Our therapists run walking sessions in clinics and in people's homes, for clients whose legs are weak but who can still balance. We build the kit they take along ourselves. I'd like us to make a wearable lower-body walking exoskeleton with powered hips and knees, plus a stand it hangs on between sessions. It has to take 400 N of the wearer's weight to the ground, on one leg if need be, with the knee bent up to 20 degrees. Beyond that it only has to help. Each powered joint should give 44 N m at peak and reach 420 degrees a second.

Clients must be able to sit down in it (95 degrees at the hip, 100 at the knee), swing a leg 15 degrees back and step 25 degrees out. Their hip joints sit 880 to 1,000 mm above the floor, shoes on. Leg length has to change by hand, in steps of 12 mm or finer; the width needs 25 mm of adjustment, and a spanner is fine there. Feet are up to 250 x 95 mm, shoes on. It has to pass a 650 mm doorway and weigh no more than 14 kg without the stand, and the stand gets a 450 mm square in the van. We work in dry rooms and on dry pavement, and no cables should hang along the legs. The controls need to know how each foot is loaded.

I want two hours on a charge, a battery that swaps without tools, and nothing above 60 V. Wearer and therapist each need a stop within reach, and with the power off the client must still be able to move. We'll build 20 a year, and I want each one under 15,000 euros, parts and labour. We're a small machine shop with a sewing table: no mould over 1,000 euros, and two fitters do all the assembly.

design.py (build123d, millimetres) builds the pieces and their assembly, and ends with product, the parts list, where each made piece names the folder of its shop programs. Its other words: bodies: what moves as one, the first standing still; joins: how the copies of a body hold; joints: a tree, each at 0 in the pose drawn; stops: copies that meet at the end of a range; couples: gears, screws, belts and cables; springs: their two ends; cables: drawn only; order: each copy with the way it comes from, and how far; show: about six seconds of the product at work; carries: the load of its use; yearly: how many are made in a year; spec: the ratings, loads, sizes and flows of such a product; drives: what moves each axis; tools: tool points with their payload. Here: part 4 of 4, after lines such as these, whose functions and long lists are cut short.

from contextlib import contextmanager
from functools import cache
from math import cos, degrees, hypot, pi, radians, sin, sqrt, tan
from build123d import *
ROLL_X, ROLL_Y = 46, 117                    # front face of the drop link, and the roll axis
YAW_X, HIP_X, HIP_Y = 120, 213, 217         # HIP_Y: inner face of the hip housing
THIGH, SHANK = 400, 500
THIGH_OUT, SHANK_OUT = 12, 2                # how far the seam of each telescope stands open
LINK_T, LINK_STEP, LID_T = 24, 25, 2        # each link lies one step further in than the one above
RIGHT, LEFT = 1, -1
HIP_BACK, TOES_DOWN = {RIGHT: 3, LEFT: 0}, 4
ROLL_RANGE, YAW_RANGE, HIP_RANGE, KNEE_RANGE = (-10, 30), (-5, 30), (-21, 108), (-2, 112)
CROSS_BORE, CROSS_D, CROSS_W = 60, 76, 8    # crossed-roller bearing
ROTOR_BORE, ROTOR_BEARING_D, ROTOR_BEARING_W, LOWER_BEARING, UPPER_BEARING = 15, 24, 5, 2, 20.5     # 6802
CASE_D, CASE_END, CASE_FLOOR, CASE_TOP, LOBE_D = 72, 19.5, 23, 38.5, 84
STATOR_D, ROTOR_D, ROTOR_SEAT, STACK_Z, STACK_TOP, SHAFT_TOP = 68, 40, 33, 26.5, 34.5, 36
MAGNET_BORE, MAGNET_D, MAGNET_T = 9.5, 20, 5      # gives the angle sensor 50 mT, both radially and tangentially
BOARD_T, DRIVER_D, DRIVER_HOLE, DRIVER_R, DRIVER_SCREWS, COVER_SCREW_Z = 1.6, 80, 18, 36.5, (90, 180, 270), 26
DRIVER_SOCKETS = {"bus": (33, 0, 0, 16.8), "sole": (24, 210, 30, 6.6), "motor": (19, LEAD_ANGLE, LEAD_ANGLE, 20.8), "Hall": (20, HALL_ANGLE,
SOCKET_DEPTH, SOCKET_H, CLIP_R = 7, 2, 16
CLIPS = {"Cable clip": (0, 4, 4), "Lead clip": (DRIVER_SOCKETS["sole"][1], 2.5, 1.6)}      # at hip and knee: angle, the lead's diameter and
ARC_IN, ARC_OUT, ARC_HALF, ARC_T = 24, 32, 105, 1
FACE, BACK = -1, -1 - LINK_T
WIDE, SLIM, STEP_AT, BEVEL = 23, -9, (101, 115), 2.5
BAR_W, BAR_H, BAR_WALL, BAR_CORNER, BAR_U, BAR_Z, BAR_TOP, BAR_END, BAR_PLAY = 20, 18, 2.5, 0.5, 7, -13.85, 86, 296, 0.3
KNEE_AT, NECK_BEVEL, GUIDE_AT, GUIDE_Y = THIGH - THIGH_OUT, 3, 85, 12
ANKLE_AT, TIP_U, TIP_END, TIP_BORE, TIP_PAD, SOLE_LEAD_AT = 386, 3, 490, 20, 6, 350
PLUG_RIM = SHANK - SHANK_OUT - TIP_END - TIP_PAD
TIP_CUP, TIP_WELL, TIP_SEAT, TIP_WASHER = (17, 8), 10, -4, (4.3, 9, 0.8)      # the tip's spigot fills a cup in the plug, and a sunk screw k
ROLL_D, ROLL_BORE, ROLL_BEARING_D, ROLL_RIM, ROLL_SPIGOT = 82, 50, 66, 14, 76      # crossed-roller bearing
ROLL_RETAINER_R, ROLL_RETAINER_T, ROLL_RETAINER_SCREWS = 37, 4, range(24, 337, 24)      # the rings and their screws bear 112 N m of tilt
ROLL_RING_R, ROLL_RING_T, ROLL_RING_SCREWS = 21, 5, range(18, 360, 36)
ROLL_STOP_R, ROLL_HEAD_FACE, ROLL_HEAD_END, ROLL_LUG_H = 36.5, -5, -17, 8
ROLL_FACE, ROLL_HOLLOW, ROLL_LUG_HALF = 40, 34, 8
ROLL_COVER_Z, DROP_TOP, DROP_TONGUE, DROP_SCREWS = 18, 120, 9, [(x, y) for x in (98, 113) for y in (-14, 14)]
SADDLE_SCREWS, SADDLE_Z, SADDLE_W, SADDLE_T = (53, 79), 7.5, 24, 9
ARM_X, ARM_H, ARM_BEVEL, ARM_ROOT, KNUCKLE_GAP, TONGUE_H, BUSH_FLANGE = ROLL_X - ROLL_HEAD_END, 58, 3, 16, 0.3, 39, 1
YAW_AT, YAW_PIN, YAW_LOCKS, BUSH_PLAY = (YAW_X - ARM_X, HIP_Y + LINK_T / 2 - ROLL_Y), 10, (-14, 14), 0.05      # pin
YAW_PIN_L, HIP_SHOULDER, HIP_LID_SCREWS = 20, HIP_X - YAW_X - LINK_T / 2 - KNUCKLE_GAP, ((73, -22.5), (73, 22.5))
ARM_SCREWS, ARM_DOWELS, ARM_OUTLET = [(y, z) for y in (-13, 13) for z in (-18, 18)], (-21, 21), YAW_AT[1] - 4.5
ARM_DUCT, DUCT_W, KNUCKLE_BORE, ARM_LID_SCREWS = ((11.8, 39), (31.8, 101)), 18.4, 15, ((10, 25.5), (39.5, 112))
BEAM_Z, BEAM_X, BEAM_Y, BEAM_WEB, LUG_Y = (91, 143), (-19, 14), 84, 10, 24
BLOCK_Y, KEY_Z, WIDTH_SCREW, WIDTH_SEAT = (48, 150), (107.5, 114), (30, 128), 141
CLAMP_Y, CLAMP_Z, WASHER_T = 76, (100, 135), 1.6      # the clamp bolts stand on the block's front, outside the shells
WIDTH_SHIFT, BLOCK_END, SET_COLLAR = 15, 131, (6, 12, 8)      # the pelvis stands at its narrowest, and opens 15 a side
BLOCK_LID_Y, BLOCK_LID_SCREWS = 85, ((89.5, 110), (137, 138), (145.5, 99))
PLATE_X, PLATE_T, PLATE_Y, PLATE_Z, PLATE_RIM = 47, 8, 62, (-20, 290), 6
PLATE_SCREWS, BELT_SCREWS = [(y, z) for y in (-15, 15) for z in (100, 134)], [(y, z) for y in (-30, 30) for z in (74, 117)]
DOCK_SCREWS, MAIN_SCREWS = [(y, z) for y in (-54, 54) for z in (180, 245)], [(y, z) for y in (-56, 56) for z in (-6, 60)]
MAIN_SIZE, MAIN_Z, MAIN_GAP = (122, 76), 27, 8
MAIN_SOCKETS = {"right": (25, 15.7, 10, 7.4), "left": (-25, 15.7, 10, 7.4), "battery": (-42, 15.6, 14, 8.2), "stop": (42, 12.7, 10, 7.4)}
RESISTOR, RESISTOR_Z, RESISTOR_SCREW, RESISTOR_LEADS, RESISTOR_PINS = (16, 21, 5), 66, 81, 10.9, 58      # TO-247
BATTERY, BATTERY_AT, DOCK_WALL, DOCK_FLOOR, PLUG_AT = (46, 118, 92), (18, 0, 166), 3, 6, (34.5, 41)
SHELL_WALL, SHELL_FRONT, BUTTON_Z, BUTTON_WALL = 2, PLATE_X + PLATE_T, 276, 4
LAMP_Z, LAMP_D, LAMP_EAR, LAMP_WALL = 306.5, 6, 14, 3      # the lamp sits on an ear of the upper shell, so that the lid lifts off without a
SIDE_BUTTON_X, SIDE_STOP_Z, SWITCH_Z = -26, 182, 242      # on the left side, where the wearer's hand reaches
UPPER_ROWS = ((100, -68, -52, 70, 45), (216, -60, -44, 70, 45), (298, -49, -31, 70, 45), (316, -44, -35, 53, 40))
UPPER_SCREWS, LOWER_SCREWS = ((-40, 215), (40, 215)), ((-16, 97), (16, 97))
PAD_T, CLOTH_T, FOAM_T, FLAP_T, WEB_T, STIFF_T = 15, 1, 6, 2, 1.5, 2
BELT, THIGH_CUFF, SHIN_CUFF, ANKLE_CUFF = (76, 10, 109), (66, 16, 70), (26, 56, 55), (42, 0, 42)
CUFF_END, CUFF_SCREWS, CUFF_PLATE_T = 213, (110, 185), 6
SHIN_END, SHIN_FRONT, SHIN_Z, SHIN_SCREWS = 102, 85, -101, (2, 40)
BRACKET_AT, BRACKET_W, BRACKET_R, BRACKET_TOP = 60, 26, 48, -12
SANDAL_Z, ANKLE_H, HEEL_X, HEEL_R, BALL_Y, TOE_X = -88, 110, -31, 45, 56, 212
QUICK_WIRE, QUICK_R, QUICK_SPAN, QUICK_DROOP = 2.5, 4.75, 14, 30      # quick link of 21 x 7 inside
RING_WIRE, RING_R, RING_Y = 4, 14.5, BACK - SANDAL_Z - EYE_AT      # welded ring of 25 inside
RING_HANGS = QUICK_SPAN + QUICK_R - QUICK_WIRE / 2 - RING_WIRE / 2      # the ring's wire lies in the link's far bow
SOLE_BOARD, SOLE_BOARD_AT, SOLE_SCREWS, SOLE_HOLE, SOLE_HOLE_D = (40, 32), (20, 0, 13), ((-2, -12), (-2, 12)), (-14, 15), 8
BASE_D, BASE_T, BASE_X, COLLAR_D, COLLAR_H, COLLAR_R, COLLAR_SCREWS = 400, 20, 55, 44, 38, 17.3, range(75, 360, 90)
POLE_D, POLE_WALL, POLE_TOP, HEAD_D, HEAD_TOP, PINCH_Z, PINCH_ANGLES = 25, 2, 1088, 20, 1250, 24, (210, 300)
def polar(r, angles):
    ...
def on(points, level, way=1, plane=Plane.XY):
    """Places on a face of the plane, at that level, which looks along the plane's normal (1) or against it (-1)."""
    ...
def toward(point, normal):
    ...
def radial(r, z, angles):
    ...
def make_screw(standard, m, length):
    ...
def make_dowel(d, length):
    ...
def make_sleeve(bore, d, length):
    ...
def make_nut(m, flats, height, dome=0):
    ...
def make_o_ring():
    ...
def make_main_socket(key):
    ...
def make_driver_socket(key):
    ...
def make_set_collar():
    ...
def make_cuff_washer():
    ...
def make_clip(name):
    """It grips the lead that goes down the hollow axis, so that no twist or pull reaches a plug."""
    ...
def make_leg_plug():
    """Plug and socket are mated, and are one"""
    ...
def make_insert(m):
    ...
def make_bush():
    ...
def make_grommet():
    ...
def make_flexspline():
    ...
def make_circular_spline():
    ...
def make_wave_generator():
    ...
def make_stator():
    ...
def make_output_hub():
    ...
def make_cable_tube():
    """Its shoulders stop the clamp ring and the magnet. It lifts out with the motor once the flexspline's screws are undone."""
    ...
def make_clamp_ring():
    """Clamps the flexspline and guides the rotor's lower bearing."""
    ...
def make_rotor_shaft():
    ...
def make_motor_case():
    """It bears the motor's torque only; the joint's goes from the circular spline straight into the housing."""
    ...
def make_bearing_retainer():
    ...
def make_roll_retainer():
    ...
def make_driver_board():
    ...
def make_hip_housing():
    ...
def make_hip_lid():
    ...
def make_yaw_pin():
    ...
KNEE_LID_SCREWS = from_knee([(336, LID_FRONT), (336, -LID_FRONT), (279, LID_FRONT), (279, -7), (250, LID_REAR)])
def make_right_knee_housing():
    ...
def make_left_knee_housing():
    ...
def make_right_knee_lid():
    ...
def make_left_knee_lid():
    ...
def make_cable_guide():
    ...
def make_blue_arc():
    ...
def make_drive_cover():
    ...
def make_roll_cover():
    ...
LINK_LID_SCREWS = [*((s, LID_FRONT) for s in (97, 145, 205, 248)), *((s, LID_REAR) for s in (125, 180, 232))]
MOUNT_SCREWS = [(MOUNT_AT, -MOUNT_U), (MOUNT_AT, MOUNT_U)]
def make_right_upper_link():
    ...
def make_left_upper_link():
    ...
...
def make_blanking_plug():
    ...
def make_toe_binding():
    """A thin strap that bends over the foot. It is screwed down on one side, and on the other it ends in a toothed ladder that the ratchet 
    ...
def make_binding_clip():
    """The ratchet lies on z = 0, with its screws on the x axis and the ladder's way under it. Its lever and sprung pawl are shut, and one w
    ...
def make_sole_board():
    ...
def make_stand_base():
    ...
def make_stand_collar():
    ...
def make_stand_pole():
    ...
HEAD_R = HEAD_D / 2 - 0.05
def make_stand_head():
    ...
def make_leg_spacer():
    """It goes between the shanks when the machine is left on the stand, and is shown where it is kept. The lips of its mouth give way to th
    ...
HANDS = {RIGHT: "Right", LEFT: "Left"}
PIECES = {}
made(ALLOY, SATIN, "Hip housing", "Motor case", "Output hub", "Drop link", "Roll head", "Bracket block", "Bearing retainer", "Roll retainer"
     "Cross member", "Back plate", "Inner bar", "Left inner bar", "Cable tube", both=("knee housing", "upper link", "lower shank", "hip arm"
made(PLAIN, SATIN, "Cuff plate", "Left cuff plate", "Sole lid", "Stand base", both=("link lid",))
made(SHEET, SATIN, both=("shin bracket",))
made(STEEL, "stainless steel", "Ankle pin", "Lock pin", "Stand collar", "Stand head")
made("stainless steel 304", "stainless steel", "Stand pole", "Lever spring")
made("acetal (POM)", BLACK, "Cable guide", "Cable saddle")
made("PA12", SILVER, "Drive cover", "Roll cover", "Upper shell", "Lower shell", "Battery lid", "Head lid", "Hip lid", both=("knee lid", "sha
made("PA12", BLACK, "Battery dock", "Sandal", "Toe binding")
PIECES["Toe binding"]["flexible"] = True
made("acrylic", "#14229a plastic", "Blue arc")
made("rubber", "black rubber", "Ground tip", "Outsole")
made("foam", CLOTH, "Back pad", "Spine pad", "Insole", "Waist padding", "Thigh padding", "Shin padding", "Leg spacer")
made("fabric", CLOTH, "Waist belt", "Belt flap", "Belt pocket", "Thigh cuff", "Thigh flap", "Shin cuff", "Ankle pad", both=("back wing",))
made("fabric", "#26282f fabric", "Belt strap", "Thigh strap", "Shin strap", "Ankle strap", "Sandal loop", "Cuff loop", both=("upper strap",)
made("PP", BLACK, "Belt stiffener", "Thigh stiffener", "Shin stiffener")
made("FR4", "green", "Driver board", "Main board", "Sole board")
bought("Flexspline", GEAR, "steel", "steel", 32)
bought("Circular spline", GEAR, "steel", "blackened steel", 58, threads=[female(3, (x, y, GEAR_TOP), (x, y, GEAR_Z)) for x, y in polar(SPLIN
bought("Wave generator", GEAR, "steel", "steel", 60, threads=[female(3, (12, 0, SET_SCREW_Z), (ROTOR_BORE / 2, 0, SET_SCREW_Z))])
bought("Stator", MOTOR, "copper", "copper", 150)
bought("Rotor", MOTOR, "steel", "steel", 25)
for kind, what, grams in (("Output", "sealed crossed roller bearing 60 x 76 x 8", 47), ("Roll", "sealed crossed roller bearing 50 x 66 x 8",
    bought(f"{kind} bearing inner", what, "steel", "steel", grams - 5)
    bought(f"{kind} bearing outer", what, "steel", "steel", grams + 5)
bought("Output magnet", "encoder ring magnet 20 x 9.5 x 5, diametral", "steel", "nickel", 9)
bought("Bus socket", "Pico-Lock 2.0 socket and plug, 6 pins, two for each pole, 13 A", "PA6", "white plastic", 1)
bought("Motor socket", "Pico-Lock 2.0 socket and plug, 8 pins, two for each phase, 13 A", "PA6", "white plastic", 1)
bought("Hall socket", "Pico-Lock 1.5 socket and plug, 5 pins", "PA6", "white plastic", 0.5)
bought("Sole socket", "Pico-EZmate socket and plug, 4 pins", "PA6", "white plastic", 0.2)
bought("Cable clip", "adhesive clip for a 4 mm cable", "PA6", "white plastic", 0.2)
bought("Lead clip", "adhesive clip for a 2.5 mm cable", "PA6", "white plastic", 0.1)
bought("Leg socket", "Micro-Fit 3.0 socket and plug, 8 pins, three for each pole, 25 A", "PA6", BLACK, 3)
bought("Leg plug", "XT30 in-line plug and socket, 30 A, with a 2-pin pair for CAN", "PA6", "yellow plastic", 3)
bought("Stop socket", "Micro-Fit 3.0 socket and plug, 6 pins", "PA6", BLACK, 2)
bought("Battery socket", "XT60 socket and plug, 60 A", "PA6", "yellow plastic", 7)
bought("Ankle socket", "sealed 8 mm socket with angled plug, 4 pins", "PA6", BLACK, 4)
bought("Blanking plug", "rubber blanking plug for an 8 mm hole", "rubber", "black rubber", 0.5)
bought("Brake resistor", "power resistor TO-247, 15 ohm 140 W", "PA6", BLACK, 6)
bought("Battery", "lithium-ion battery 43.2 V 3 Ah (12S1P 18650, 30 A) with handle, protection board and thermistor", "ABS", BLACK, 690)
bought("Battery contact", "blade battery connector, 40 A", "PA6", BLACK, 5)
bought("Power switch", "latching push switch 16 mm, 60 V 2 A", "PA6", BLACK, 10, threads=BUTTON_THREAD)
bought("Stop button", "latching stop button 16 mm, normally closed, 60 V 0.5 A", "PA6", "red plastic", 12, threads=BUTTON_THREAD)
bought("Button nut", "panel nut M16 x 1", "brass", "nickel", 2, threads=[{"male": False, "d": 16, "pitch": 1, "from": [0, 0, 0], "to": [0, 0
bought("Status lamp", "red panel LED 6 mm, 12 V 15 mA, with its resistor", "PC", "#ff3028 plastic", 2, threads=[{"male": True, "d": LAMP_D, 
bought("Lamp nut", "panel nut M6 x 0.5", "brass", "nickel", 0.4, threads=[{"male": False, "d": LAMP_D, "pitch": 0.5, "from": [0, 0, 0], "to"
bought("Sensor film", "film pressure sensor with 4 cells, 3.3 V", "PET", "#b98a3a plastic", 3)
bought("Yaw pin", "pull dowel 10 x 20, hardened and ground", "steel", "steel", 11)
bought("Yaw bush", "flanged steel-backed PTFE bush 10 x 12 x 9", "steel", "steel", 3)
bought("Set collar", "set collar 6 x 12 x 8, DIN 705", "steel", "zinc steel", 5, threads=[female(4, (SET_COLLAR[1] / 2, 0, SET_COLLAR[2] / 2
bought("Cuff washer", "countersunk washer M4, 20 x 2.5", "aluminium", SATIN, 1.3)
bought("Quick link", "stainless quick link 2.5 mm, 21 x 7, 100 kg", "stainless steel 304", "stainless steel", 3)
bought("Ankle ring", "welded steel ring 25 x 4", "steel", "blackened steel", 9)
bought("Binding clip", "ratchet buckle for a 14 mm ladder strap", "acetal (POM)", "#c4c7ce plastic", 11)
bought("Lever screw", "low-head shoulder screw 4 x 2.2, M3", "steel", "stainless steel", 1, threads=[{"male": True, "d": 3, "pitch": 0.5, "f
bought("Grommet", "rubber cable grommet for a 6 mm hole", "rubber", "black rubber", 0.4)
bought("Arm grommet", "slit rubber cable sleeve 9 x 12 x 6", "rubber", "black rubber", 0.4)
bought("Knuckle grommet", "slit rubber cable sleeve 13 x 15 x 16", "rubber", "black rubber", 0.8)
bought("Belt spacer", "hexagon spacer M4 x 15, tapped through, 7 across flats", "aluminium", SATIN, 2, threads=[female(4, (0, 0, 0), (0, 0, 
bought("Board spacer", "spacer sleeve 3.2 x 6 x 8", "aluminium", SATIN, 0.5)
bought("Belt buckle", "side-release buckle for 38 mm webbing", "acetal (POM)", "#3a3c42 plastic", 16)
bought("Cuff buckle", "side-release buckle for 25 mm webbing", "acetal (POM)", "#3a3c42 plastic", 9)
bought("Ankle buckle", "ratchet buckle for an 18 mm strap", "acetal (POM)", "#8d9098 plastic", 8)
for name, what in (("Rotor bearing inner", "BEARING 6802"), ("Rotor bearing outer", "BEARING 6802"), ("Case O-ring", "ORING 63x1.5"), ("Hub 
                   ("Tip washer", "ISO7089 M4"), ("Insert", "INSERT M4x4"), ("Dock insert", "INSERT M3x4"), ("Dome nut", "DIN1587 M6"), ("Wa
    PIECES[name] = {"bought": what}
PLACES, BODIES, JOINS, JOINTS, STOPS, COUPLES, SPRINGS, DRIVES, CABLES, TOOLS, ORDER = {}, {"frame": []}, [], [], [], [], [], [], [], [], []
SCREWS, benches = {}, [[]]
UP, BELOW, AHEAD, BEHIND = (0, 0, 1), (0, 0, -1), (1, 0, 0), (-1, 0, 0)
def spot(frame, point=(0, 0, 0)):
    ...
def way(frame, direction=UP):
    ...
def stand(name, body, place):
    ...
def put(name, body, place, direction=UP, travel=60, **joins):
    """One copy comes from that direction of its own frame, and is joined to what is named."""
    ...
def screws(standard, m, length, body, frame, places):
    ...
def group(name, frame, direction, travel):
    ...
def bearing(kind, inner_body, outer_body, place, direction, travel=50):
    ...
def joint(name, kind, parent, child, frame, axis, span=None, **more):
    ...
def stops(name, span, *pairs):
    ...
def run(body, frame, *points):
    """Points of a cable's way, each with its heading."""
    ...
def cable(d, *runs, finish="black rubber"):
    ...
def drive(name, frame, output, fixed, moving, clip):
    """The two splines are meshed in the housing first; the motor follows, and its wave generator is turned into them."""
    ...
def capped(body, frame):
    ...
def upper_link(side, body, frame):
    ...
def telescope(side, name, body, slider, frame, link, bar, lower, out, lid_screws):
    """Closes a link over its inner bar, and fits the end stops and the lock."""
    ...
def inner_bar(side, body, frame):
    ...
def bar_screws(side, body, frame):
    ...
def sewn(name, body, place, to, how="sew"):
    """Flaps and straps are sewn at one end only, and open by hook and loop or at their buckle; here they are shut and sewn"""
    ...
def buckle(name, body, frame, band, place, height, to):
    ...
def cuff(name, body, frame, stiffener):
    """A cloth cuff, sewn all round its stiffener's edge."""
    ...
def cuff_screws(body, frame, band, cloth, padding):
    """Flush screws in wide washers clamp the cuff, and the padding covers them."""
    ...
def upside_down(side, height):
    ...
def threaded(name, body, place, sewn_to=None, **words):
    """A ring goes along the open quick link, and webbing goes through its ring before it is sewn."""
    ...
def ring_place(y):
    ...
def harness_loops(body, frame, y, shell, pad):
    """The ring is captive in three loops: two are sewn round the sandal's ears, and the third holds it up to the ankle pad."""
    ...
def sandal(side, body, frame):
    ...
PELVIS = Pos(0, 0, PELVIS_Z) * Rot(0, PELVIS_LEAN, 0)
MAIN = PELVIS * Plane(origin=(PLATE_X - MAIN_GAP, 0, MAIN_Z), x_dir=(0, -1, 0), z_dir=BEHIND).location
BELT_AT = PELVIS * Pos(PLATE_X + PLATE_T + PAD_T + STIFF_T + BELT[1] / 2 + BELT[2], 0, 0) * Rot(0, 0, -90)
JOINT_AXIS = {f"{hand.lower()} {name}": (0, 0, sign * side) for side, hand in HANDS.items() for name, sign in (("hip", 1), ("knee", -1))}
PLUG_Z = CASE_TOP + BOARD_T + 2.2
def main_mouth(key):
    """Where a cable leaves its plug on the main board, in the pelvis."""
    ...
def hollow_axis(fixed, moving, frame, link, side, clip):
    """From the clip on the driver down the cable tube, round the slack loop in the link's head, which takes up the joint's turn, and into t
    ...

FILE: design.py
def leg(side):
    hand, lower = HANDS[side], HANDS[side].lower()
    arm, hip, thigh, knee, shank, tip, tether, foot = (f"{lower} {name}" for name in ("arm", "hip housing", "thigh", "knee housing", "shank", "lower shank", "quick link", "sandal"))
    roll_at = PELVIS * Plane(origin=(ROLL_X, -side * ROLL_Y, 0), x_dir=UP, z_dir=BEHIND).location
    head_at = roll_at * Rot(0, 0, 0 if side == RIGHT else 180)
    arm_at = PELVIS * Pos(ARM_X, -side * ROLL_Y, 0)
    yaw_at = arm_at * Pos(YAW_AT[0], -side * YAW_AT[1], 0)
    hip_at = PELVIS * Plane(origin=(HIP_X, -side * HIP_Y, 0), x_dir=BEHIND, z_dir=(0, -side, 0)).location
    thigh_at = hip_at * Rot(0, 0, side * (90 - HIP_BACK[side]))
    slid_at = thigh_at * Pos(THIGH_OUT, 0, 0)
    shank_at = thigh_at * Pos(THIGH, 0, -LINK_STEP)
    knee_at = shank_at * Rot(0, 0, 180)
    tip_at = shank_at * Pos(SHANK_OUT, 0, 0)
    ankle_at = tip_at * Pos(ANKLE_AT, side * TIP_U, BACK)
    foot_at = ankle_at * Rot(0, 0, -side * TOES_DOWN) * Plane(origin=(ANKLE_H, 0, SANDAL_Z - BACK), x_dir=(0, side, 0), z_dir=BEHIND).location
    tether_at = foot_at * Pos(0, -side * RING_Y, ANKLE_H) * Rot(0, 180 - QUICK_DROOP, 0) * Rot(0 if side == RIGHT else 180, 0, 0)
    mirrored = lambda points: [(x, side * y) for x, y in points]
    width_at = lambda y: Plane(origin=(WIDTH_SCREW[0], -side * y, WIDTH_SCREW[1]), x_dir=BEHIND, z_dir=(0, -side, 0)).location
    duct = [Vector(x, -side * y) for x, y in ARM_DUCT]
    along = (duct[1] - duct[0]).normalized()
    across = Vector(-side * along.Y, side * along.X)
    plug_at = arm_at * Plane(origin=(duct[0] + duct[1]) / 2 - across * DUCT_W / 2, x_dir=along, z_dir=across).location

    with group(f"{lower} hip arm", PELVIS, (0, -side, 0), 140):
        put(f"{hand} side block", "frame", PELVIS)
        with group(f"{lower} roll joint", PELVIS, BELOW, 60):
            drop = put("Drop link", "frame", roll_at)
            bearing("Roll", arm, "frame", roll_at, BELOW, 20)
            put("Roll retainer", "frame", roll_at, BELOW, 20)
            screws("ISO10642", 3, 10, "frame", roll_at, on(polar(ROLL_RETAINER_R, ROLL_RETAINER_SCREWS), -ROLL_RETAINER_T, -1))
            head = put("Roll head", arm, head_at, BELOW, 30)
            put("Roll ring", arm, head_at * Pos(0, 0, CROSS_W), UP, 30)
            screws("ISO4762", 4, 12, arm, head_at, on(polar(ROLL_RING_R, ROLL_RING_SCREWS), CROSS_W + ROLL_RING_T))
            for place in on([(z, 0) for z in ARM_DOWELS], ROLL_HEAD_END - 4):
                put("Arm dowel", arm, head_at * place, BELOW, 15, press=head)
            put("Cable saddle", "frame", roll_at, UP, 30)
            screws("ISO10642", 3, 16, "frame", roll_at, [toward((x, w * WIDE, SADDLE_Z), (0, w, 0)) for w in (1, -1) for x in SADDLE_SCREWS])
            with group(f"{lower} roll cover", roll_at, UP, 45):
                cap = put("Roll cover", "frame", roll_at)
                put("Blue arc", "frame", roll_at * Pos(0, 0, ROLL_FACE - ARC_T), UP, 10, glue=cap)
            screws("ISO10642", 2.5, 6, "frame", roll_at, radial(ROLL_D / 2 - 0.2, ROLL_COVER_Z, DRIVER_SCREWS))
        screws("ISO10642", 5, 16, "frame", roll_at, on(DROP_SCREWS, 0, -1))
        collar_at = PELVIS * width_at(BLOCK_END - 0.1 - SET_COLLAR[2])
        put("Set collar", "frame", collar_at, AHEAD, 30)
        screws("ISO4762", 6, 140, "frame", PELVIS, [width_at(WIDTH_SEAT)])
        screws("ISO4026", 4, 4, "frame", collar_at, radial(SET_COLLAR[0] / 2 + 4, SET_COLLAR[2] / 2, [0]))
        put(f"{hand} block lid", "frame", PELVIS, BEHIND, 20)
        screws("ISO10642", 2.5, 6, "frame", PELVIS, on([(-side * y, z) for y, z in BLOCK_LID_SCREWS], BEAM_X[1], -1, Plane.YZ))
        with group(f"{lower} curved arm", PELVIS, AHEAD, 30):
            curved = put(f"{hand} hip arm", arm, arm_at)
            for flip in (0, 180):
                place = yaw_at * Rot(flip, 0, 0) * Pos(0, 0, TONGUE_H / 2 + BUSH_PLAY)
                JOINS.append([bush := stand("Yaw bush", arm, place), curved, "press"])
                benches[-1].append({"put": [bush], "path": [[12 * v for v in way(place, BELOW)], [40 * v for v in way(arm_at, AHEAD)]]})
            put("Arm grommet", arm, arm_at * toward((YAW_AT[0] - LINK_T / 2 - KNUCKLE_GAP - 7, -side * ARM_OUTLET, 0), AHEAD), UP, 30, glue=curved)
        screws("ISO4762", 5, 20, arm, arm_at, on(ARM_SCREWS, ARM_ROOT - 6, plane=Plane.YZ))
    # A spanner from the side slackens the two bolts, and the long screw, captive by its collar, moves the block in and out; this setting is not listed as a joint
    seats = on([(-side * CLAMP_Y, z) for z in CLAMP_Z], ROLL_X, plane=Plane.YZ)
    for seat in seats:
        put("Washer", "frame", PELVIS * seat, UP, 10)
    screws("ISO4017", 6, 45, "frame", PELVIS, [seat * Pos(0, 0, WASHER_T) for seat in seats])
    yield

    with group(f"{lower} leg", PELVIS, AHEAD, 40):
        housing = put("Hip housing", hip, hip_at)
        put("Knuckle grommet", hip, hip_at * toward((HIP_X - YAW_X - 8, 0, LINK_T / 2), AHEAD), UP, 30, glue=housing)
        drive(f"{lower} hip", hip_at, thigh_at, hip, thigh, "Cable clip")
        thigh_link = upper_link(side, thigh, thigh_at)
        with group(f"{lower} lower leg", thigh_at, BELOW, 40):
            knee_housing = put(f"{hand} knee housing", knee, knee_at)
            put("Cable guide", knee, knee_at * Pos(GUIDE_AT, 0, 0), BELOW, 30)
            screws("ISO10642", 3, 10, knee, knee_at, on([(GUIDE_AT, y) for y in (-GUIDE_Y, GUIDE_Y)], LINK_T))
            thigh_bar = inner_bar(side, knee, slid_at)
            bar_screws(side, knee, slid_at)
            drive(f"{lower} knee", knee_at, shank_at, knee, shank, "Lead clip")
            shank_link = upper_link(side, shank, shank_at)
            with group(f"{lower} ground link", shank_at, BELOW, 40):
                ground_link = put(f"{hand} lower shank", tip, tip_at)
                shank_bar = inner_bar(side, tip, tip_at)
                bar_screws(side, tip, tip_at)
                put("Grommet", tip, tip_at * toward((SOLE_LEAD_AT, side * SLIM, BAR_Z), (0, -side, 0)), UP, 15, glue=ground_link)
                end = tip_at * toward((TIP_END, side * TIP_U, FACE - TIP_HALF), AHEAD)
                put("Tip plug", tip, end, UP, 25, glue=ground_link)
                pad = put("Ground tip", tip, end * Pos(0, 0, PLUG_RIM), UP, 15)
                put("Tip washer", tip, end * Pos(0, 0, PLUG_RIM + TIP_SEAT), UP, 15)
                screws("ISO7380", 4, 12, tip, end, on([(0, 0)], PLUG_RIM + TIP_SEAT + TIP_WASHER[2]))
            telescope(side, shank, shank, tip, shank_at, shank_link, shank_bar, ground_link, SHANK_OUT, LINK_LID_SCREWS)
            put(f"{hand} shank lid", tip, tip_at, BELOW, 15)
            screws("ISO10642", 2.5, 6, tip, tip_at, on(mirrored(SHANK_LID_SCREWS), BACK, -1))
            with group(f"{lower} shin support", shank_at, BELOW, 40):
                put(f"{hand} shin bracket", shank, shank_at)
                block_at = shank_at * Pos(BRACKET_AT, side * BLOCK_SCREWS[0][1], BACK)
                put("Bracket block", shank, block_at, UP, 15)
                screws("ISO10642", 4, 25, shank, block_at, on([(s - BRACKET_AT, 0) for s, u in BLOCK_SCREWS], 19))
                cuff_at = shank_at * Plane(origin=(SHIN_END, side * (SHIN_FRONT - STIFF_T - SHIN_CUFF[1] / 2 - SHIN_CUFF[2]), SHIN_Z), x_dir=(0, 0, -side), z_dir=BEHIND).location
                with group(f"{lower} shin cuff", cuff_at, (0, 1, 0), 4):
                    cloth = cuff("Shin cuff", shank, cuff_at, "Shin stiffener")
                    strap_at = cuff_at * upside_down(side, 109)
                    buckle("Cuff buckle", shank, strap_at, "Shin strap", 2, 54.5, sewn("Shin strap", shank, strap_at, cloth))
                cuff_screws(shank, cuff_at, "Shin stiffener", cloth, "Shin padding")
            screws("ISO10642", 4, 30, shank, shank_at, on(MOUNT_SCREWS, FACE))
            with group(f"{lower} sandal", shank_at, BELOW, 40):
                shell, ankle_pad = sandal(side, foot, foot_at)
                with group(f"{lower} ankle link", ankle_at, UP, 20):
                    quick_link = put("Quick link", tether, tether_at)
                    threaded("Ankle ring", foot, foot_at * ring_place(-side), along=quick_link)
                    JOINS.append([threaded("Ankle pin", tip, ankle_at, along=quick_link), ground_link, "press"])
                harness_loops(foot, foot_at, -side, shell, ankle_pad)
            put("Washer", tip, ankle_at * Pos(0, 0, LINK_T), UP, 15)
            put("Dome nut", tip, ankle_at * Pos(0, 0, LINK_T + WASHER_T), UP, 15)
        telescope(side, thigh, thigh, knee, thigh_at, thigh_link, thigh_bar, knee_housing, THIGH_OUT, [point for point in LINK_LID_SCREWS if point not in PLATE_LID_SCREWS])
        put(f"{hand} knee lid", knee, knee_at, BELOW, 15)
        screws("ISO10642", 2.5, 6, knee, knee_at, on(mirrored(KNEE_LID_SCREWS), 0, -1))
        capped(knee, knee_at)
        put("Hip lid", hip, hip_at, BELOW, 15)
        screws("ISO10642", 2.5, 6, hip, hip_at, on(HIP_LID_SCREWS, 0, -1))
        put("Cuff plate" if side == RIGHT else "Left cuff plate", thigh, thigh_at, BELOW, 20)
        screws("ISO10642", 2.5, 12, thigh, thigh_at, on(mirrored(PLATE_LID_SCREWS), BACK - CUFF_PLATE_T, -1))
        screws("ISO10642", 4, 30, thigh, thigh_at, on(MOUNT_SCREWS, FACE))
        cuff_at = thigh_at * Plane(origin=(CUFF_END, 0, BACK - CUFF_PLATE_T - STIFF_T - THIGH_CUFF[1] / 2 - THIGH_CUFF[2]), x_dir=(0, 1, 0), z_dir=BEHIND).location
        with group(f"{lower} thigh cuff", thigh_at, BELOW, 20):
            cloth = cuff("Thigh cuff", thigh, cuff_at, "Thigh stiffener")
            flap_at = cuff_at * upside_down(side, 116)
            flap = sewn("Thigh flap", thigh, flap_at, cloth)
            buckle("Cuff buckle", thigh, flap_at, "Thigh strap", 1.48, 58, sewn("Thigh strap", thigh, flap_at, flap))
        cuff_screws(thigh, cuff_at, "Thigh stiffener", cloth, "Thigh padding")
    for flip in (0, 180):
        put("Yaw pin", hip, yaw_at * Rot(flip, 0, 0) * Pos(0, 0, ARM_H / 2 - YAW_PIN_L), UP, 25, press=housing)
    screws("ISO4026", 4, 6, hip, hip_at, on([(HIP_X - YAW_X, y) for y in YAW_LOCKS], LINK_T / 2 + YAW_PIN / 2 + 6))
    capped(hip, hip_at)
    plug = stand("Leg plug", arm, plug_at)
    JOINS.append([plug, curved, "glue"])      # by a foam pad
    benches[-1].append({"put": [plug], "path": [[3 * v for v in way(plug_at)], [50 * v for v in way(arm_at, BELOW)]]})
    put(f"{hand} arm lid", arm, arm_at, BELOW, 15)
    screws("ISO10642", 2.5, 6, arm, arm_at, on([(x, -side * y) for x, y in ARM_LID_SCREWS], -ARM_H / 2, -1))

    other = HANDS[-side].lower()
    joint(f"{lower} roll", "hinge", "frame", arm, roll_at, (0, 0, side), ROLL_RANGE, holds_by="posed", after={f"{other} roll": ROLL_RANGE[1]})
    stops(f"{lower} roll", ROLL_RANGE, (head, drop))
    joint(f"{lower} yaw", "hinge", arm, hip, yaw_at, (0, 0, -side), YAW_RANGE, holds_by="load")
    stops(f"{lower} yaw", YAW_RANGE, (housing, curved))
    # These ranges are the controller's. The lugs meet the ends of their grooves at the knee's overstretch, and up to 2.5 degrees beyond the other ends
    joint(f"{lower} hip", "hinge", hip, thigh, hip_at, JOINT_AXIS[f"{lower} hip"], [a + HIP_BACK[side] for a in HIP_RANGE])
    joint(f"{lower} knee", "hinge", knee, shank, knee_at, JOINT_AXIS[f"{lower} knee"], KNEE_RANGE)
    # The link swings in the eye, and the ring in the link; that they also slide along each other is not listed
    joint(tether, "ball", tip, tether, tether_at, BEHIND, slack=True)
    joint(foot, "ball", tether, foot, tether_at * Pos(RING_HANGS, 0, 0), BEHIND, slack=True)
    # The tip lifts nothing; the ground pushes on it with up to 400 N, as listed under "loads"
    TOOLS.append({"on": pad, "at": spot(shank_at, (SHANK, side * TIP_U, FACE - TIP_HALF)), "payload_kg": 0})

    x, y, z = main_mouth(lower)
    out, inlet, bar, over = (0, -side, 0), DRIVER_SOCKETS["bus"][0] + SOCKET_DEPTH / 2, BAR_Z + 4.2, CASE_TOP + BOARD_T + CLIPS["Cable clip"][2]
    cable(5, run("frame", PELVIS, ((x, y, z), UP), ((21, -side * 31, 102), UP), ((20.5, -side * 50, 128), out), ((20.5, -side * 100, 128), out), ((22, -side * ROLL_Y, 111), BELOW)),
          run("frame", roll_at, ((80, 0, 19), BEHIND), ((36, 0, 30), BEHIND), ((16, 0, 30), BEHIND), ((0, 0, 14), BELOW)),
          run(arm, arm_at, ((-8, 0, 0), AHEAD), ((8, -side * 16, 0), out), ((8, -side * 30, 0), out)), run(arm, plug_at, ((-12, 0, 2.6), AHEAD)))
    branch = lambda z: (run(arm, plug_at, ((12, -side * z, 2.6), AHEAD)) + run(arm, arm_at, ((41, -side * ARM_OUTLET, z), AHEAD))
                        + run(hip, hip_at, ((HIP_X - YAW_X - 12, -side * z, 13), BEHIND), ((59, -side * z, 28), (-1, 0, 2.2))))
    cable(4, branch(2.1), run(hip, hip_at, ((inlet + 3, -side * 4, PLUG_Z), BEHIND), ((inlet, -side * 4, PLUG_Z), BEHIND)))
    cable(4, branch(-2.1), run(hip, hip_at, ((inlet, side, over), BEHIND)), hollow_axis(hip, thigh, hip_at, thigh_at, side, "Cable clip"),
          run(knee, slid_at, ((BAR_END - 12, side * 4, bar), AHEAD)),
          run(knee, knee_at, ((GUIDE_AT - 8, -side * 2, bar + LINK_STEP), BEHIND), ((59, 0, 29), (-1, 0, 2)), ((inlet + 3, 0, PLUG_Z), BEHIND), ((inlet, 0, PLUG_Z), BEHIND)))
    cable(2.5, hollow_axis(knee, shank, knee_at, shank_at, side, "Lead clip"),
          run(tip, tip_at, ((BAR_END + 5, side * 4, bar), AHEAD), ((SOLE_LEAD_AT - 10, side * 9, BAR_Z), AHEAD), ((SOLE_LEAD_AT, -side, BAR_Z), (0, -side, 0)),
              ((SOLE_LEAD_AT, side * (SLIM - 5), BAR_Z), (0, -side, 0)), ((SOLE_LEAD_AT + 24, -side * 33, BAR_Z - 5), AHEAD)),
          run(foot, foot_at, ((-30, -side * 55, 64), BELOW), ((SOLE_HOLE[0], -side * (HEEL_R + 6), SOLE_HOLE[1] + 16), BELOW)))
    yield


FLOOR = Pos()
put("Stand base", "frame", FLOOR)
put("Stand collar", "frame", Pos(0, 0, BASE_T))
screws("ISO4762", 5, 25, "frame", FLOOR, on(polar(COLLAR_R, COLLAR_SCREWS), 6, -1))
pole = put("Stand pole", "frame", Pos(0, 0, BASE_T))
screws("ISO7380", 6, 10, "frame", Pos(0, 0, BASE_T), radial(POLE_D / 2 + 10, PINCH_Z, PINCH_ANGLES))
put("Stand head", "frame", Pos(0, 0, POLE_TOP), glue=pole)
put("Leg spacer", "frame", Pos(0, 0, BASE_T + COLLAR_H), AHEAD, 60, snap=pole)
put("Cross member", "frame", PELVIS, way(SOCKET_AT))
screws("ISO4026", 6, 10, "frame", PELVIS, [SOCKET_PINCH * Pos(0, 0, HEAD_R + 10)])
legs = [leg(side) for side in HANDS]
for part in legs:
    next(part)
with group("back", PELVIS, AHEAD, 120):
    plate = put("Back plate", "frame", PELVIS)
    with group("dock", PELVIS, BEHIND, 20):
        dock = put("Battery dock", "frame", PELVIS)
        for name, places in (("Dock insert", on(DOCK_SCREWS, PLATE_X, plane=Plane.YZ)), ("Insert", on(UPPER_SCREWS, DOCK_POST, -1, Plane.YZ))):
            for place in places:
                put(name, "frame", PELVIS * place, UP, 10, press=dock)      # knurled and set hot
        put("Battery contact", "frame", PELVIS * Pos(*PLUG_AT, BATTERY_AT[2]), BELOW, 20, glue=dock)
    screws("ISO10642", 3, 12, "frame", PELVIS, on(DOCK_SCREWS, PLATE_X + PLATE_T, plane=Plane.YZ))
    for place in on(BELT_SCREWS, PLATE_X + PLATE_T, plane=Plane.YZ):
        put("Belt spacer", "frame", PELVIS * place, UP, 10)
    screws("ISO7380", 4, 16, "frame", PELVIS, on(BELT_SCREWS, PLATE_X, -1, Plane.YZ))
    for place in on(MAIN_HOLES, -MAIN_GAP):
        put("Board spacer", "frame", MAIN * place, UP, 10)
    with group("controller", MAIN, UP, 20):
        main = put("Main board", "frame", MAIN)
        for key, name in (("right", "Leg socket"), ("left", "Leg socket"), ("battery", "Battery socket"), ("stop", "Stop socket")):
            put(name, "frame", MAIN * Pos(MAIN_SOCKETS[key][0], (MAIN_SIZE[1] - MAIN_SOCKETS[key][2]) / 2, BOARD_T) * Rot(0, 0, 90), UP, 10, solder=main)
        put("Brake resistor", "frame", MAIN, BELOW, 15, solder=main)
    screws("ISO7380", 3, 14, "frame", MAIN, on(MAIN_HOLES, BOARD_T))
    screws("ISO4762", 3, 10, "frame", MAIN, on([(0, RESISTOR_SCREW - MAIN_Z)], RESISTOR[2] - MAIN_GAP))
screws("ISO7380", 5, 16, "frame", PELVIS, on(PLATE_SCREWS, PLATE_X + PLATE_T, plane=Plane.YZ))
back_pad = put("Back pad", "frame", PELVIS, AHEAD, 30, glue=plate)
put("Spine pad", "frame", PELVIS, AHEAD, 20, glue=back_pad)
with group("belt", PELVIS, AHEAD, 200):
    belt = cuff("Waist belt", "frame", BELT_AT, "Belt stiffener")
    buckle("Belt buckle", "frame", BELT_AT, "Belt strap", 3.3, 81, sewn("Belt strap", "frame", BELT_AT, sewn("Belt flap", "frame", BELT_AT, belt)))
    sewn("Belt pocket", "frame", BELT_AT, belt)
    for hand in HANDS.values():
        sewn(f"{hand} upper strap", "frame", BELT_AT, sewn(f"{hand} back wing", "frame", BELT_AT, belt))
cuff_screws("frame", BELT_AT, "Belt stiffener", belt, "Waist padding")
put("Lower shell", "frame", PELVIS, BEHIND, 130)
screws("ISO4762", 4, 10, "frame", PELVIS, on(LOWER_SCREWS, BEAM_X[0] - 3, -1, Plane.YZ))
BUTTON_AT, SIDE_STOP_AT, SWITCH_AT = (PELVIS * place for place in (back_of(UPPER_ROWS, BUTTON_Z), *SIDE_BUTTONS))
with group("upper shell", PELVIS, BEHIND, 130):
    upper_shell = put("Upper shell", "frame", PELVIS)
    for name, place in (("Stop button", BUTTON_AT), ("Stop button", SIDE_STOP_AT), ("Power switch", SWITCH_AT)):
        put(name, "frame", place, UP, 35)
        put("Button nut", "frame", place * Pos(0, 0, -BUTTON_WALL - 3), BELOW, 25)
    put("Status lamp", "frame", PELVIS * LAMP_SEAT, UP, 25)
    put("Lamp nut", "frame", PELVIS * LAMP_SEAT * Pos(0, 0, -LAMP_WALL - 2), BELOW, 15)
screws("ISO4762", 4, 8, "frame", PELVIS, on(UPPER_SCREWS, DOCK_POST - 3, -1, Plane.YZ))
put("Battery", "frame", PELVIS * Pos(*BATTERY_AT), UP, 170, snap=dock)
put("Battery lid", "frame", PELVIS, UP, 50, snap=upper_shell)
for part in legs:
    next(part)
ORDER += benches.pop()

# Supply: the battery gives 43.2 V and 30 A through the dock's contact and a 5 mm lead to the main board. It is charged off the robot.
#   Logic rail, 12 V 0.6 A and 3.3 V, behind a 1 A fuse and the power switch: two converters feed the controller, the inertial sensor, the CAN transceiver and the relay coils.
#   Two drive rails, 43.2 V, 11 A rated and 25 A peak each: a 15 A fuse, a relay and a soft switch in series for each leg.
#   Either stop button (in series, on the 3 mm leads that also serve the power switch and the lamp) opens both rails, and so does a watchdog chip 20 ms after the controller's last pulse.
#   The lamp is lit while the drives are armed. From 20 % of charge, and at a fault, it flashes and the main board's sounder beeps.
#   Braking energy charges the battery; above 52.5 V a chopper sends it from both rails into the brake resistor, 180 W in short bursts (it is rated for 140 W).
#   From 53 V on, each driver eases its braking torque, to nothing at 55 V.
#   Each leg: a 5 mm harness (drive rail and CAN) from its socket to the plug in the hip arm, and from there a 4 mm lead to each of the two drivers.
#   CAN runs at 500 kbit/s from knee to knee, where a solder bridge puts 120 ohms across it; each of the five nodes has a crystal.
#   Each driver: three half bridges (15 A peak, which limits the joint to 44 N m) to its motor by three 1.2 mm leads, the winding's thermistor on a fourth pair,
#   the stator's Hall sensors on a fifth lead, and an angle sensor over the output's ring magnet. No brakes and no fans: without power the joints follow the wearer.
#   Each sole: 3.3 V and I2C from the knee driver by a 2.5 mm lead and the ankle socket; the film's four cells reach the sole board by their flat tail.
cable(5, run("frame", PELVIS, ((PLUG_AT[0] + 3, PLUG_AT[1], BATTERY_AT[2] - 12), BELOW), ((PLUG_AT[0] + 3, PLUG_AT[1], 110), BELOW), (main_mouth("battery"), BELOW)))
cable(3, run("frame", BUTTON_AT, ((0, 0, -24), BELOW)),
      run("frame", PELVIS, ((-17, 6, 258), BELOW), ((-30, 22, 180), BELOW), ((-30, 6, 164), (0, -1, 0)), ((-30, -10, 180), UP), ((-30, -10, 240), UP),
          ((-22, -19, 252), (8, -9, 0)), ((-14, -28, 240), BELOW), ((-14, -28, 200), BELOW), ((-14, -41, 163), BELOW), ((-2, -41, 150), AHEAD), ((28, -41, 150), AHEAD), ((39, -41, 138), BELOW),
          ((39, -41, 110), BELOW), (main_mouth("stop"), BELOW)))
cable(3, run("frame", BUTTON_AT, ((0, 0, -24), BELOW)), run("frame", PELVIS, ((-17, 14, 266), (0, 1, -1)), ((-21, 24, 254), BELOW)), run("frame", SWITCH_AT, ((0, 0, -24), UP)))
cable(2.5, run("frame", PELVIS * LAMP_SEAT, ((0, 0, -14), BELOW)), run("frame", PELVIS, ((-22, 0, 289), BELOW)), run("frame", BUTTON_AT, ((0, 0, -24), UP)))
cable(3, run("frame", SWITCH_AT, ((0, 0, -24), BELOW)), run("frame", PELVIS, ((SIDE_BUTTON_X, 28, 212), BELOW)), run("frame", SIDE_STOP_AT, ((0, 0, -24), UP)))


def placed(name, piece):
    return [place * piece for place in PLACES[name]]


def placed_screws(name):
    return placed(name, make_screw(*SCREWS[name]))


if __name__ == "__main__":
    assembly = Compound(children=[
        *placed("Stand base", make_stand_base()),  # Stand base
        *placed("Stand collar", make_stand_collar()),  # Stand collar
        *placed("Stand pole", make_stand_pole()),  # Stand pole
        *placed("Stand head", make_stand_head()),  # Stand head
        *placed("Leg spacer", make_leg_spacer()),  # Leg spacer
        *placed("Cross member", make_cross_member()),  # Cross member
        *placed("Right side block", make_right_side_block()),  # Right side block
        *placed("Drop link", make_drop_link()),  # Drop link
        *placed("Roll bearing inner", make_sleeve(ROLL_BORE, ROLL_BORE + 7, CROSS_W)),  # Roll bearing inner
        *placed("Roll bearing outer", make_sleeve(ROLL_BORE + 7.4, ROLL_BEARING_D, CROSS_W)),  # Roll bearing outer
        *placed("Roll retainer", make_roll_retainer()),  # Roll retainer
        *placed("Roll head", make_roll_head()),  # Roll head
        *placed("Roll ring", make_roll_ring()),  # Roll ring
        *placed("Arm dowel", make_dowel(4, 10)),  # Arm dowel
        *placed("Cable saddle", make_cable_saddle()),  # Cable saddle
        *placed("Roll cover", make_roll_cover()),  # Roll cover
        *placed("Blue arc", make_blue_arc()),  # Blue arc
        *placed("Set collar", make_set_collar()),  # Set collar
        *placed("Right block lid", make_right_block_lid()),  # Right block lid
        *placed("Right hip arm", make_right_hip_arm()),  # Right hip arm
        *placed("Yaw bush", make_bush()),  # Yaw bush
        *placed("Arm grommet", make_sleeve(9, 12, 6)),  # Arm grommet
        *placed("Right arm lid", make_right_arm_lid()),  # Right arm lid
        *placed("Left side block", make_left_side_block()),  # Left side block
        *placed("Left block lid", make_left_block_lid()),  # Left block lid
        *placed("Left hip arm", make_left_hip_arm()),  # Left hip arm
        *placed("Left arm lid", make_left_arm_lid()),  # Left arm lid
        *placed("Back plate", make_back_plate()),  # Back plate
        *placed("Battery dock", make_battery_dock()),  # Battery dock
        *placed("Dock insert", make_insert(3)),  # Dock insert
        *placed("Insert", make_insert(4)),  # Insert
        *placed("Battery contact", make_battery_contact()),  # Battery contact
        *placed("Belt spacer", make_nut(4, 7, PAD_T)),  # Belt spacer
        *placed("Board spacer", make_sleeve(3.2, 6, MAIN_GAP)),  # Board spacer
        *placed("Main board", make_main_board()),  # Main board
        *placed("Leg socket", make_main_socket("right")),  # Leg socket
        *placed("Battery socket", make_main_socket("battery")),  # Battery socket
        *placed("Stop socket", make_main_socket("stop")),  # Stop socket
        *placed("Brake resistor", make_brake_resistor()),  # Brake resistor
        *placed("Back pad", make_back_pad()),  # Back pad
        *placed("Spine pad", make_spine_pad()),  # Spine pad
        *placed("Belt stiffener", make_belt_stiffener()),  # Belt stiffener
        *placed("Waist belt", make_waist_belt()),  # Waist belt
        *placed("Waist padding", make_waist_padding()),  # Waist padding
        *placed("Belt flap", make_belt_flap()),  # Belt flap
        *placed("Belt pocket", make_belt_pocket()),  # Belt pocket
        *placed("Belt strap", make_belt_strap()),  # Belt strap
        *placed("Belt buckle", make_buckle(38)),  # Belt buckle
        *placed("Right back wing", make_right_back_wing()),  # Right back wing
        *placed("Right upper strap", make_right_upper_strap()),  # Right upper strap
        *placed("Left back wing", make_left_back_wing()),  # Left back wing
        *placed("Left upper strap", make_left_upper_strap()),  # Left upper strap
        *placed("Cuff washer", make_cuff_washer()),  # Cuff washer
        *placed("Lower shell", make_lower_shell()),  # Lower shell
        *placed("Battery", make_battery()),  # Battery
        *placed("Upper shell", make_upper_shell()),  # Upper shell
        *placed("Stop button", make_stop_button()),  # Stop button
        *placed("Power switch", make_power_switch()),  # Power switch
        *placed("Button nut", make_button_nut()),  # Button nut
        *placed("Status lamp", make_status_lamp()),  # Status lamp
        *placed("Lamp nut", make_nut(LAMP_D, 8, 2)),  # Lamp nut
        *placed("Battery lid", make_battery_lid()),  # Battery lid
        *placed("Hip housing", make_hip_housing()),  # Hip housing
        *placed("Knuckle grommet", make_sleeve(13, KNUCKLE_BORE, 16)),  # Knuckle grommet
        *placed("Hip lid", make_hip_lid()),  # Hip lid
        *placed("Output hub", make_output_hub()),  # Output hub
        *placed("Cable tube", make_cable_tube()),  # Cable tube
        *placed("Hub dowel", make_dowel(3, 8)),  # Hub dowel
        *placed("Flexspline", make_flexspline()),  # Flexspline
        *placed("Clamp ring", make_clamp_ring()),  # Clamp ring
        *placed("Rotor bearing inner", make_sleeve(ROTOR_BORE, 17.9, ROTOR_BEARING_W)),  # Rotor bearing inner
        *placed("Rotor bearing outer", make_sleeve(18.3, ROTOR_BEARING_D, ROTOR_BEARING_W)),  # Rotor bearing outer
        *placed("Output bearing inner", make_sleeve(CROSS_BORE, CROSS_BORE + 7, CROSS_W)),  # Output bearing inner
        *placed("Output bearing outer", make_sleeve(CROSS_BORE + 7.4, CROSS_D, CROSS_W)),  # Output bearing outer

        *placed("Bearing retainer", make_bearing_retainer()),  # Bearing retainer
        *placed("Motor case", make_motor_case()),  # Motor case
        *placed("Case O-ring", make_o_ring()),  # Case O-ring
        *placed("Rotor shaft", make_rotor_shaft()),  # Rotor shaft
        *placed("Rotor", make_sleeve(ROTOR_SEAT, ROTOR_D, STACK_TOP - STACK_Z)),  # Rotor
        *placed("Wave generator", make_wave_generator()),  # Wave generator
        *placed("Circular spline", make_circular_spline()),  # Circular spline
        *placed("Stator", make_stator()),  # Stator
        *placed("Output magnet", make_sleeve(MAGNET_BORE, MAGNET_D, MAGNET_T)),  # Output magnet
        *placed("Driver board", make_driver_board()),  # Driver board
        *placed("Bus socket", make_driver_socket("bus")),  # Bus socket
        *placed("Sole socket", make_driver_socket("sole")),  # Sole socket
        *placed("Hall socket", make_driver_socket("Hall")),  # Hall socket
        *placed("Motor socket", make_driver_socket("motor")),  # Motor socket
        *placed("Cable clip", make_clip("Cable clip")),  # Cable clip
        *placed("Lead clip", make_clip("Lead clip")),  # Lead clip
        *placed("Drive cover", make_drive_cover()),  # Drive cover
        *placed("Right upper link", make_right_upper_link()),  # Right upper link
        *placed("Head lid", make_head_lid()),  # Head lid
        *placed("Right knee housing", make_right_knee_housing()),  # Right knee housing
        *placed("Cable guide", make_cable_guide()),  # Cable guide
        *placed("Inner bar", make_inner_bar()),  # Inner bar
        *placed("Right knee lid", make_right_knee_lid()),  # Right knee lid
        *placed("Right lower shank", make_right_lower_shank()),  # Right lower shank
        *placed("Grommet", make_grommet()),  # Grommet
        *placed("Right shank lid", make_right_shank_lid()),  # Right shank lid
        *placed("Tip plug", make_tip_plug()),  # Tip plug
        *placed("Ground tip", make_ground_tip()),  # Ground tip
        *placed("Tip washer", make_sleeve(*TIP_WASHER)),  # Tip washer
        *placed("Right link lid", make_right_link_lid()),  # Right link lid
        *placed("Lever spring", make_lever_spring()),  # Lever spring
        *placed("Right lock lever", make_right_lock_lever()),  # Right lock lever
        *placed("Lock pin", make_lock_pin()),  # Lock pin
        *placed("Lever screw", make_lever_screw()),  # Lever screw
        *placed("Right shin bracket", make_right_shin_bracket()),  # Right shin bracket
        *placed("Bracket block", make_bracket_block()),  # Bracket block
        *placed("Shin stiffener", make_shin_stiffener()),  # Shin stiffener
        *placed("Shin cuff", make_shin_cuff()),  # Shin cuff
        *placed("Shin padding", make_shin_padding()),  # Shin padding
        *placed("Shin strap", make_shin_strap()),  # Shin strap
        *placed("Cuff buckle", make_buckle(25)),  # Cuff buckle
        *placed("Sandal", make_sandal()),  # Sandal
        *placed("Outsole", make_outsole()),  # Outsole
        *placed("Sole board", make_sole_board()),  # Sole board
        *placed("Ankle socket", make_ankle_socket()),  # Ankle socket
        *placed("Blanking plug", make_blanking_plug()),  # Blanking plug
        *placed("Sole lid", make_sole_lid()),  # Sole lid
        *placed("Sensor film", make_sensor_film()),  # Sensor film
        *placed("Insole", make_insole()),  # Insole
        *placed("Toe binding", make_toe_binding()),  # Toe binding
        *placed("Binding clip", make_binding_clip()),  # Binding clip
        *placed("Ankle pad", make_ankle_pad()),  # Ankle pad
        *placed("Ankle strap", make_ankle_strap()),  # Ankle strap
        *placed("Ankle buckle", make_buckle(18)),  # Ankle buckle
        *placed("Sandal loop", make_sandal_loop()),  # Sandal loop
        *placed("Cuff loop", make_cuff_loop()),  # Cuff loop
        *placed("Ankle ring", make_ankle_ring()),  # Ankle ring
        *placed("Quick link", make_quick_link()),  # Quick link
        *placed("Ankle pin", make_ankle_pin()),  # Ankle pin
        *placed("Washer", make_sleeve(6.4, 12, WASHER_T)),  # Washer
        *placed("Dome nut", make_nut(6, 10, 4.8, 12)),  # Dome nut
        *placed("Cuff plate", make_cuff_plate()),  # Cuff plate
        *placed("Thigh stiffener", make_thigh_stiffener()),  # Thigh stiffener
        *placed("Thigh cuff", make_thigh_cuff()),  # Thigh cuff
        *placed("Thigh padding", make_thigh_padding()),  # Thigh padding
        *placed("Thigh flap", make_thigh_flap()),  # Thigh flap
        *placed("Thigh strap", make_thigh_strap()),  # Thigh strap
        *placed("Yaw pin", make_yaw_pin()),  # Yaw pin
        *placed("Leg plug", make_leg_plug()),  # Leg plug
        *placed("Left upper link", make_left_upper_link()),  # Left upper link
        *placed("Left knee housing", make_left_knee_housing()),  # Left knee housing
        *placed("Left knee lid", make_left_knee_lid()),  # Left knee lid
        *placed("Left lower shank", make_left_lower_shank()),  # Left lower shank
        *placed("Left shank lid", make_left_shank_lid()),  # Left shank lid
        *placed("Left link lid", make_left_link_lid()),  # Left link lid
        *placed("Left lock lever", make_left_lock_lever()),  # Left lock lever
        *placed("Left shin bracket", make_left_shin_bracket()),  # Left shin bracket
        *placed("Left inner bar", make_left_inner_bar()),  # Left inner bar
        *placed("Left cuff plate", make_left_cuff_plate()),  # Left cuff plate
        *placed_screws("Button screw M2.5x6"),  # Button screw M2.5x6
        *placed_screws("Button screw M3x14"),  # Button screw M3x14
        *placed_screws("Button screw M4x12"),  # Button screw M4x12
        *placed_screws("Button screw M4x16"),  # Button screw M4x16
        *placed_screws("Button screw M5x16"),  # Button screw M5x16
        *placed_screws("Button screw M6x10"),  # Button screw M6x10
        *placed_screws("Cap screw M3x10"),  # Cap screw M3x10
        *placed_screws("Cap screw M4x10"),  # Cap screw M4x10
        *placed_screws("Cap screw M4x12"),  # Cap screw M4x12
        *placed_screws("Cap screw M4x8"),  # Cap screw M4x8
        *placed_screws("Cap screw M5x12"),  # Cap screw M5x12
        *placed_screws("Cap screw M5x20"),  # Cap screw M5x20
        *placed_screws("Cap screw M5x25"),  # Cap screw M5x25
        *placed_screws("Cap screw M6x140"),  # Cap screw M6x140
        *placed_screws("Countersunk screw M2.5x12"),  # Countersunk screw M2.5x12
        *placed_screws("Countersunk screw M2.5x6"),  # Countersunk screw M2.5x6
        *placed_screws("Countersunk screw M2.5x8"),  # Countersunk screw M2.5x8
        *placed_screws("Countersunk screw M3x10"),  # Countersunk screw M3x10
        *placed_screws("Countersunk screw M3x12"),  # Countersunk screw M3x12
        *placed_screws("Countersunk screw M3x16"),  # Countersunk screw M3x16
        *placed_screws("Countersunk screw M3x30"),  # Countersunk screw M3x30
        *placed_screws("Countersunk screw M3x8"),  # Countersunk screw M3x8
        *placed_screws("Countersunk screw M4x10"),  # Countersunk screw M4x10
        *placed_screws("Countersunk screw M4x25"),  # Countersunk screw M4x25
        *placed_screws("Countersunk screw M4x30"),  # Countersunk screw M4x30
        *placed_screws("Countersunk screw M5x16"),  # Countersunk screw M5x16
        *placed_screws("Hexagon bolt M6x45"),  # Hexagon bolt M6x45
        *placed_screws("Set screw M3x5"),  # Set screw M3x5
        *placed_screws("Set screw M3x8"),  # Set screw M3x8
        *placed_screws("Set screw M4x4"),  # Set screw M4x4
        *placed_screws("Set screw M4x6"),  # Set screw M4x6
        *placed_screws("Set screw M6x10"),  # Set screw M6x10
        *placed_screws("Tapping screw 2.2x6.5"),  # Tapping screw 2.2x6.5
        *placed_screws("Tapping screw 2.9x13"),  # Tapping screw 2.9x13
        *placed_screws("Tapping screw 2.9x9.5"),  # Tapping screw 2.9x9.5
    ])

STRIDE = [(24, 8, 0), (6, 14, -12), (-12, 22, -25), (12, 62, 5)]


def legs_at(right, left, roll=0, yaw=0):
    """As a hip rolls out, the quick link swings inward and the sole stays flat."""
    pose, swing = {}, 80 if roll else 0
    for side, (hip, knee, pitch) in ((RIGHT, right), (LEFT, left)):
        angles = {"hip": hip, "knee": knee, "roll": roll, "yaw": yaw, "quick link.tilt": -side * swing, "sandal.tilt": side * swing, "sandal.lean": -pitch, "sandal.turn": side * roll}
        pose.update({f"{HANDS[side].lower()} {name}": angle for name, angle in angles.items()})
    return pose


STRAIGHT, STEP_UP, ASTRIDE = (0, 0, 0), (85, 95, 20), (10, 15, -9)
product = {
    "name": "HUMA walking exoskeleton",
    "yearly": 20,
    "pieces": PIECES,
    "bodies": BODIES,
    "joins": JOINS,
    "joints": sorted(JOINTS, key=lambda j: [n in j["name"] for n in ("rotor", "lock", "sandal", "quick link", "shank length", "knee", "thigh length", "hip", "yaw")]),
    "stops": STOPS,
    "couples": COUPLES,
    "springs": SPRINGS,
    "drives": DRIVES,
    "tools": TOOLS,
    "cables": CABLES,
    "order": ORDER,
    "carries": [{"on": [plate], "newtons": 400}],
    # The loads are listed for the right leg only; the left bears the same
    "spec": {"grams": 22900, "volts": 43.2, "run_hours": 2,
             "loads": [*({"joint": d["joint"], "newton_metres": d["peak"]} for d in DRIVES[:2]), {"on": TOOLS[0]["on"], "newtons": 400, "way": list(UP), "at": TOOLS[0]["at"]}]},
    "show": [*({"move": legs_at(STRIDE[k % 4], STRIDE[(k + 2) % 4]), "seconds": 0.45} for k in range(8)),
             {"move": legs_at(STEP_UP, STRAIGHT), "seconds": 0.9},
             {"move": legs_at(STRAIGHT, STEP_UP), "seconds": 0.9},
             {"move": legs_at(ASTRIDE, ASTRIDE, roll=22, yaw=20), "seconds": 0.8},
             {"move": legs_at(STRAIGHT, STRAIGHT), "seconds": 0.7}],
}
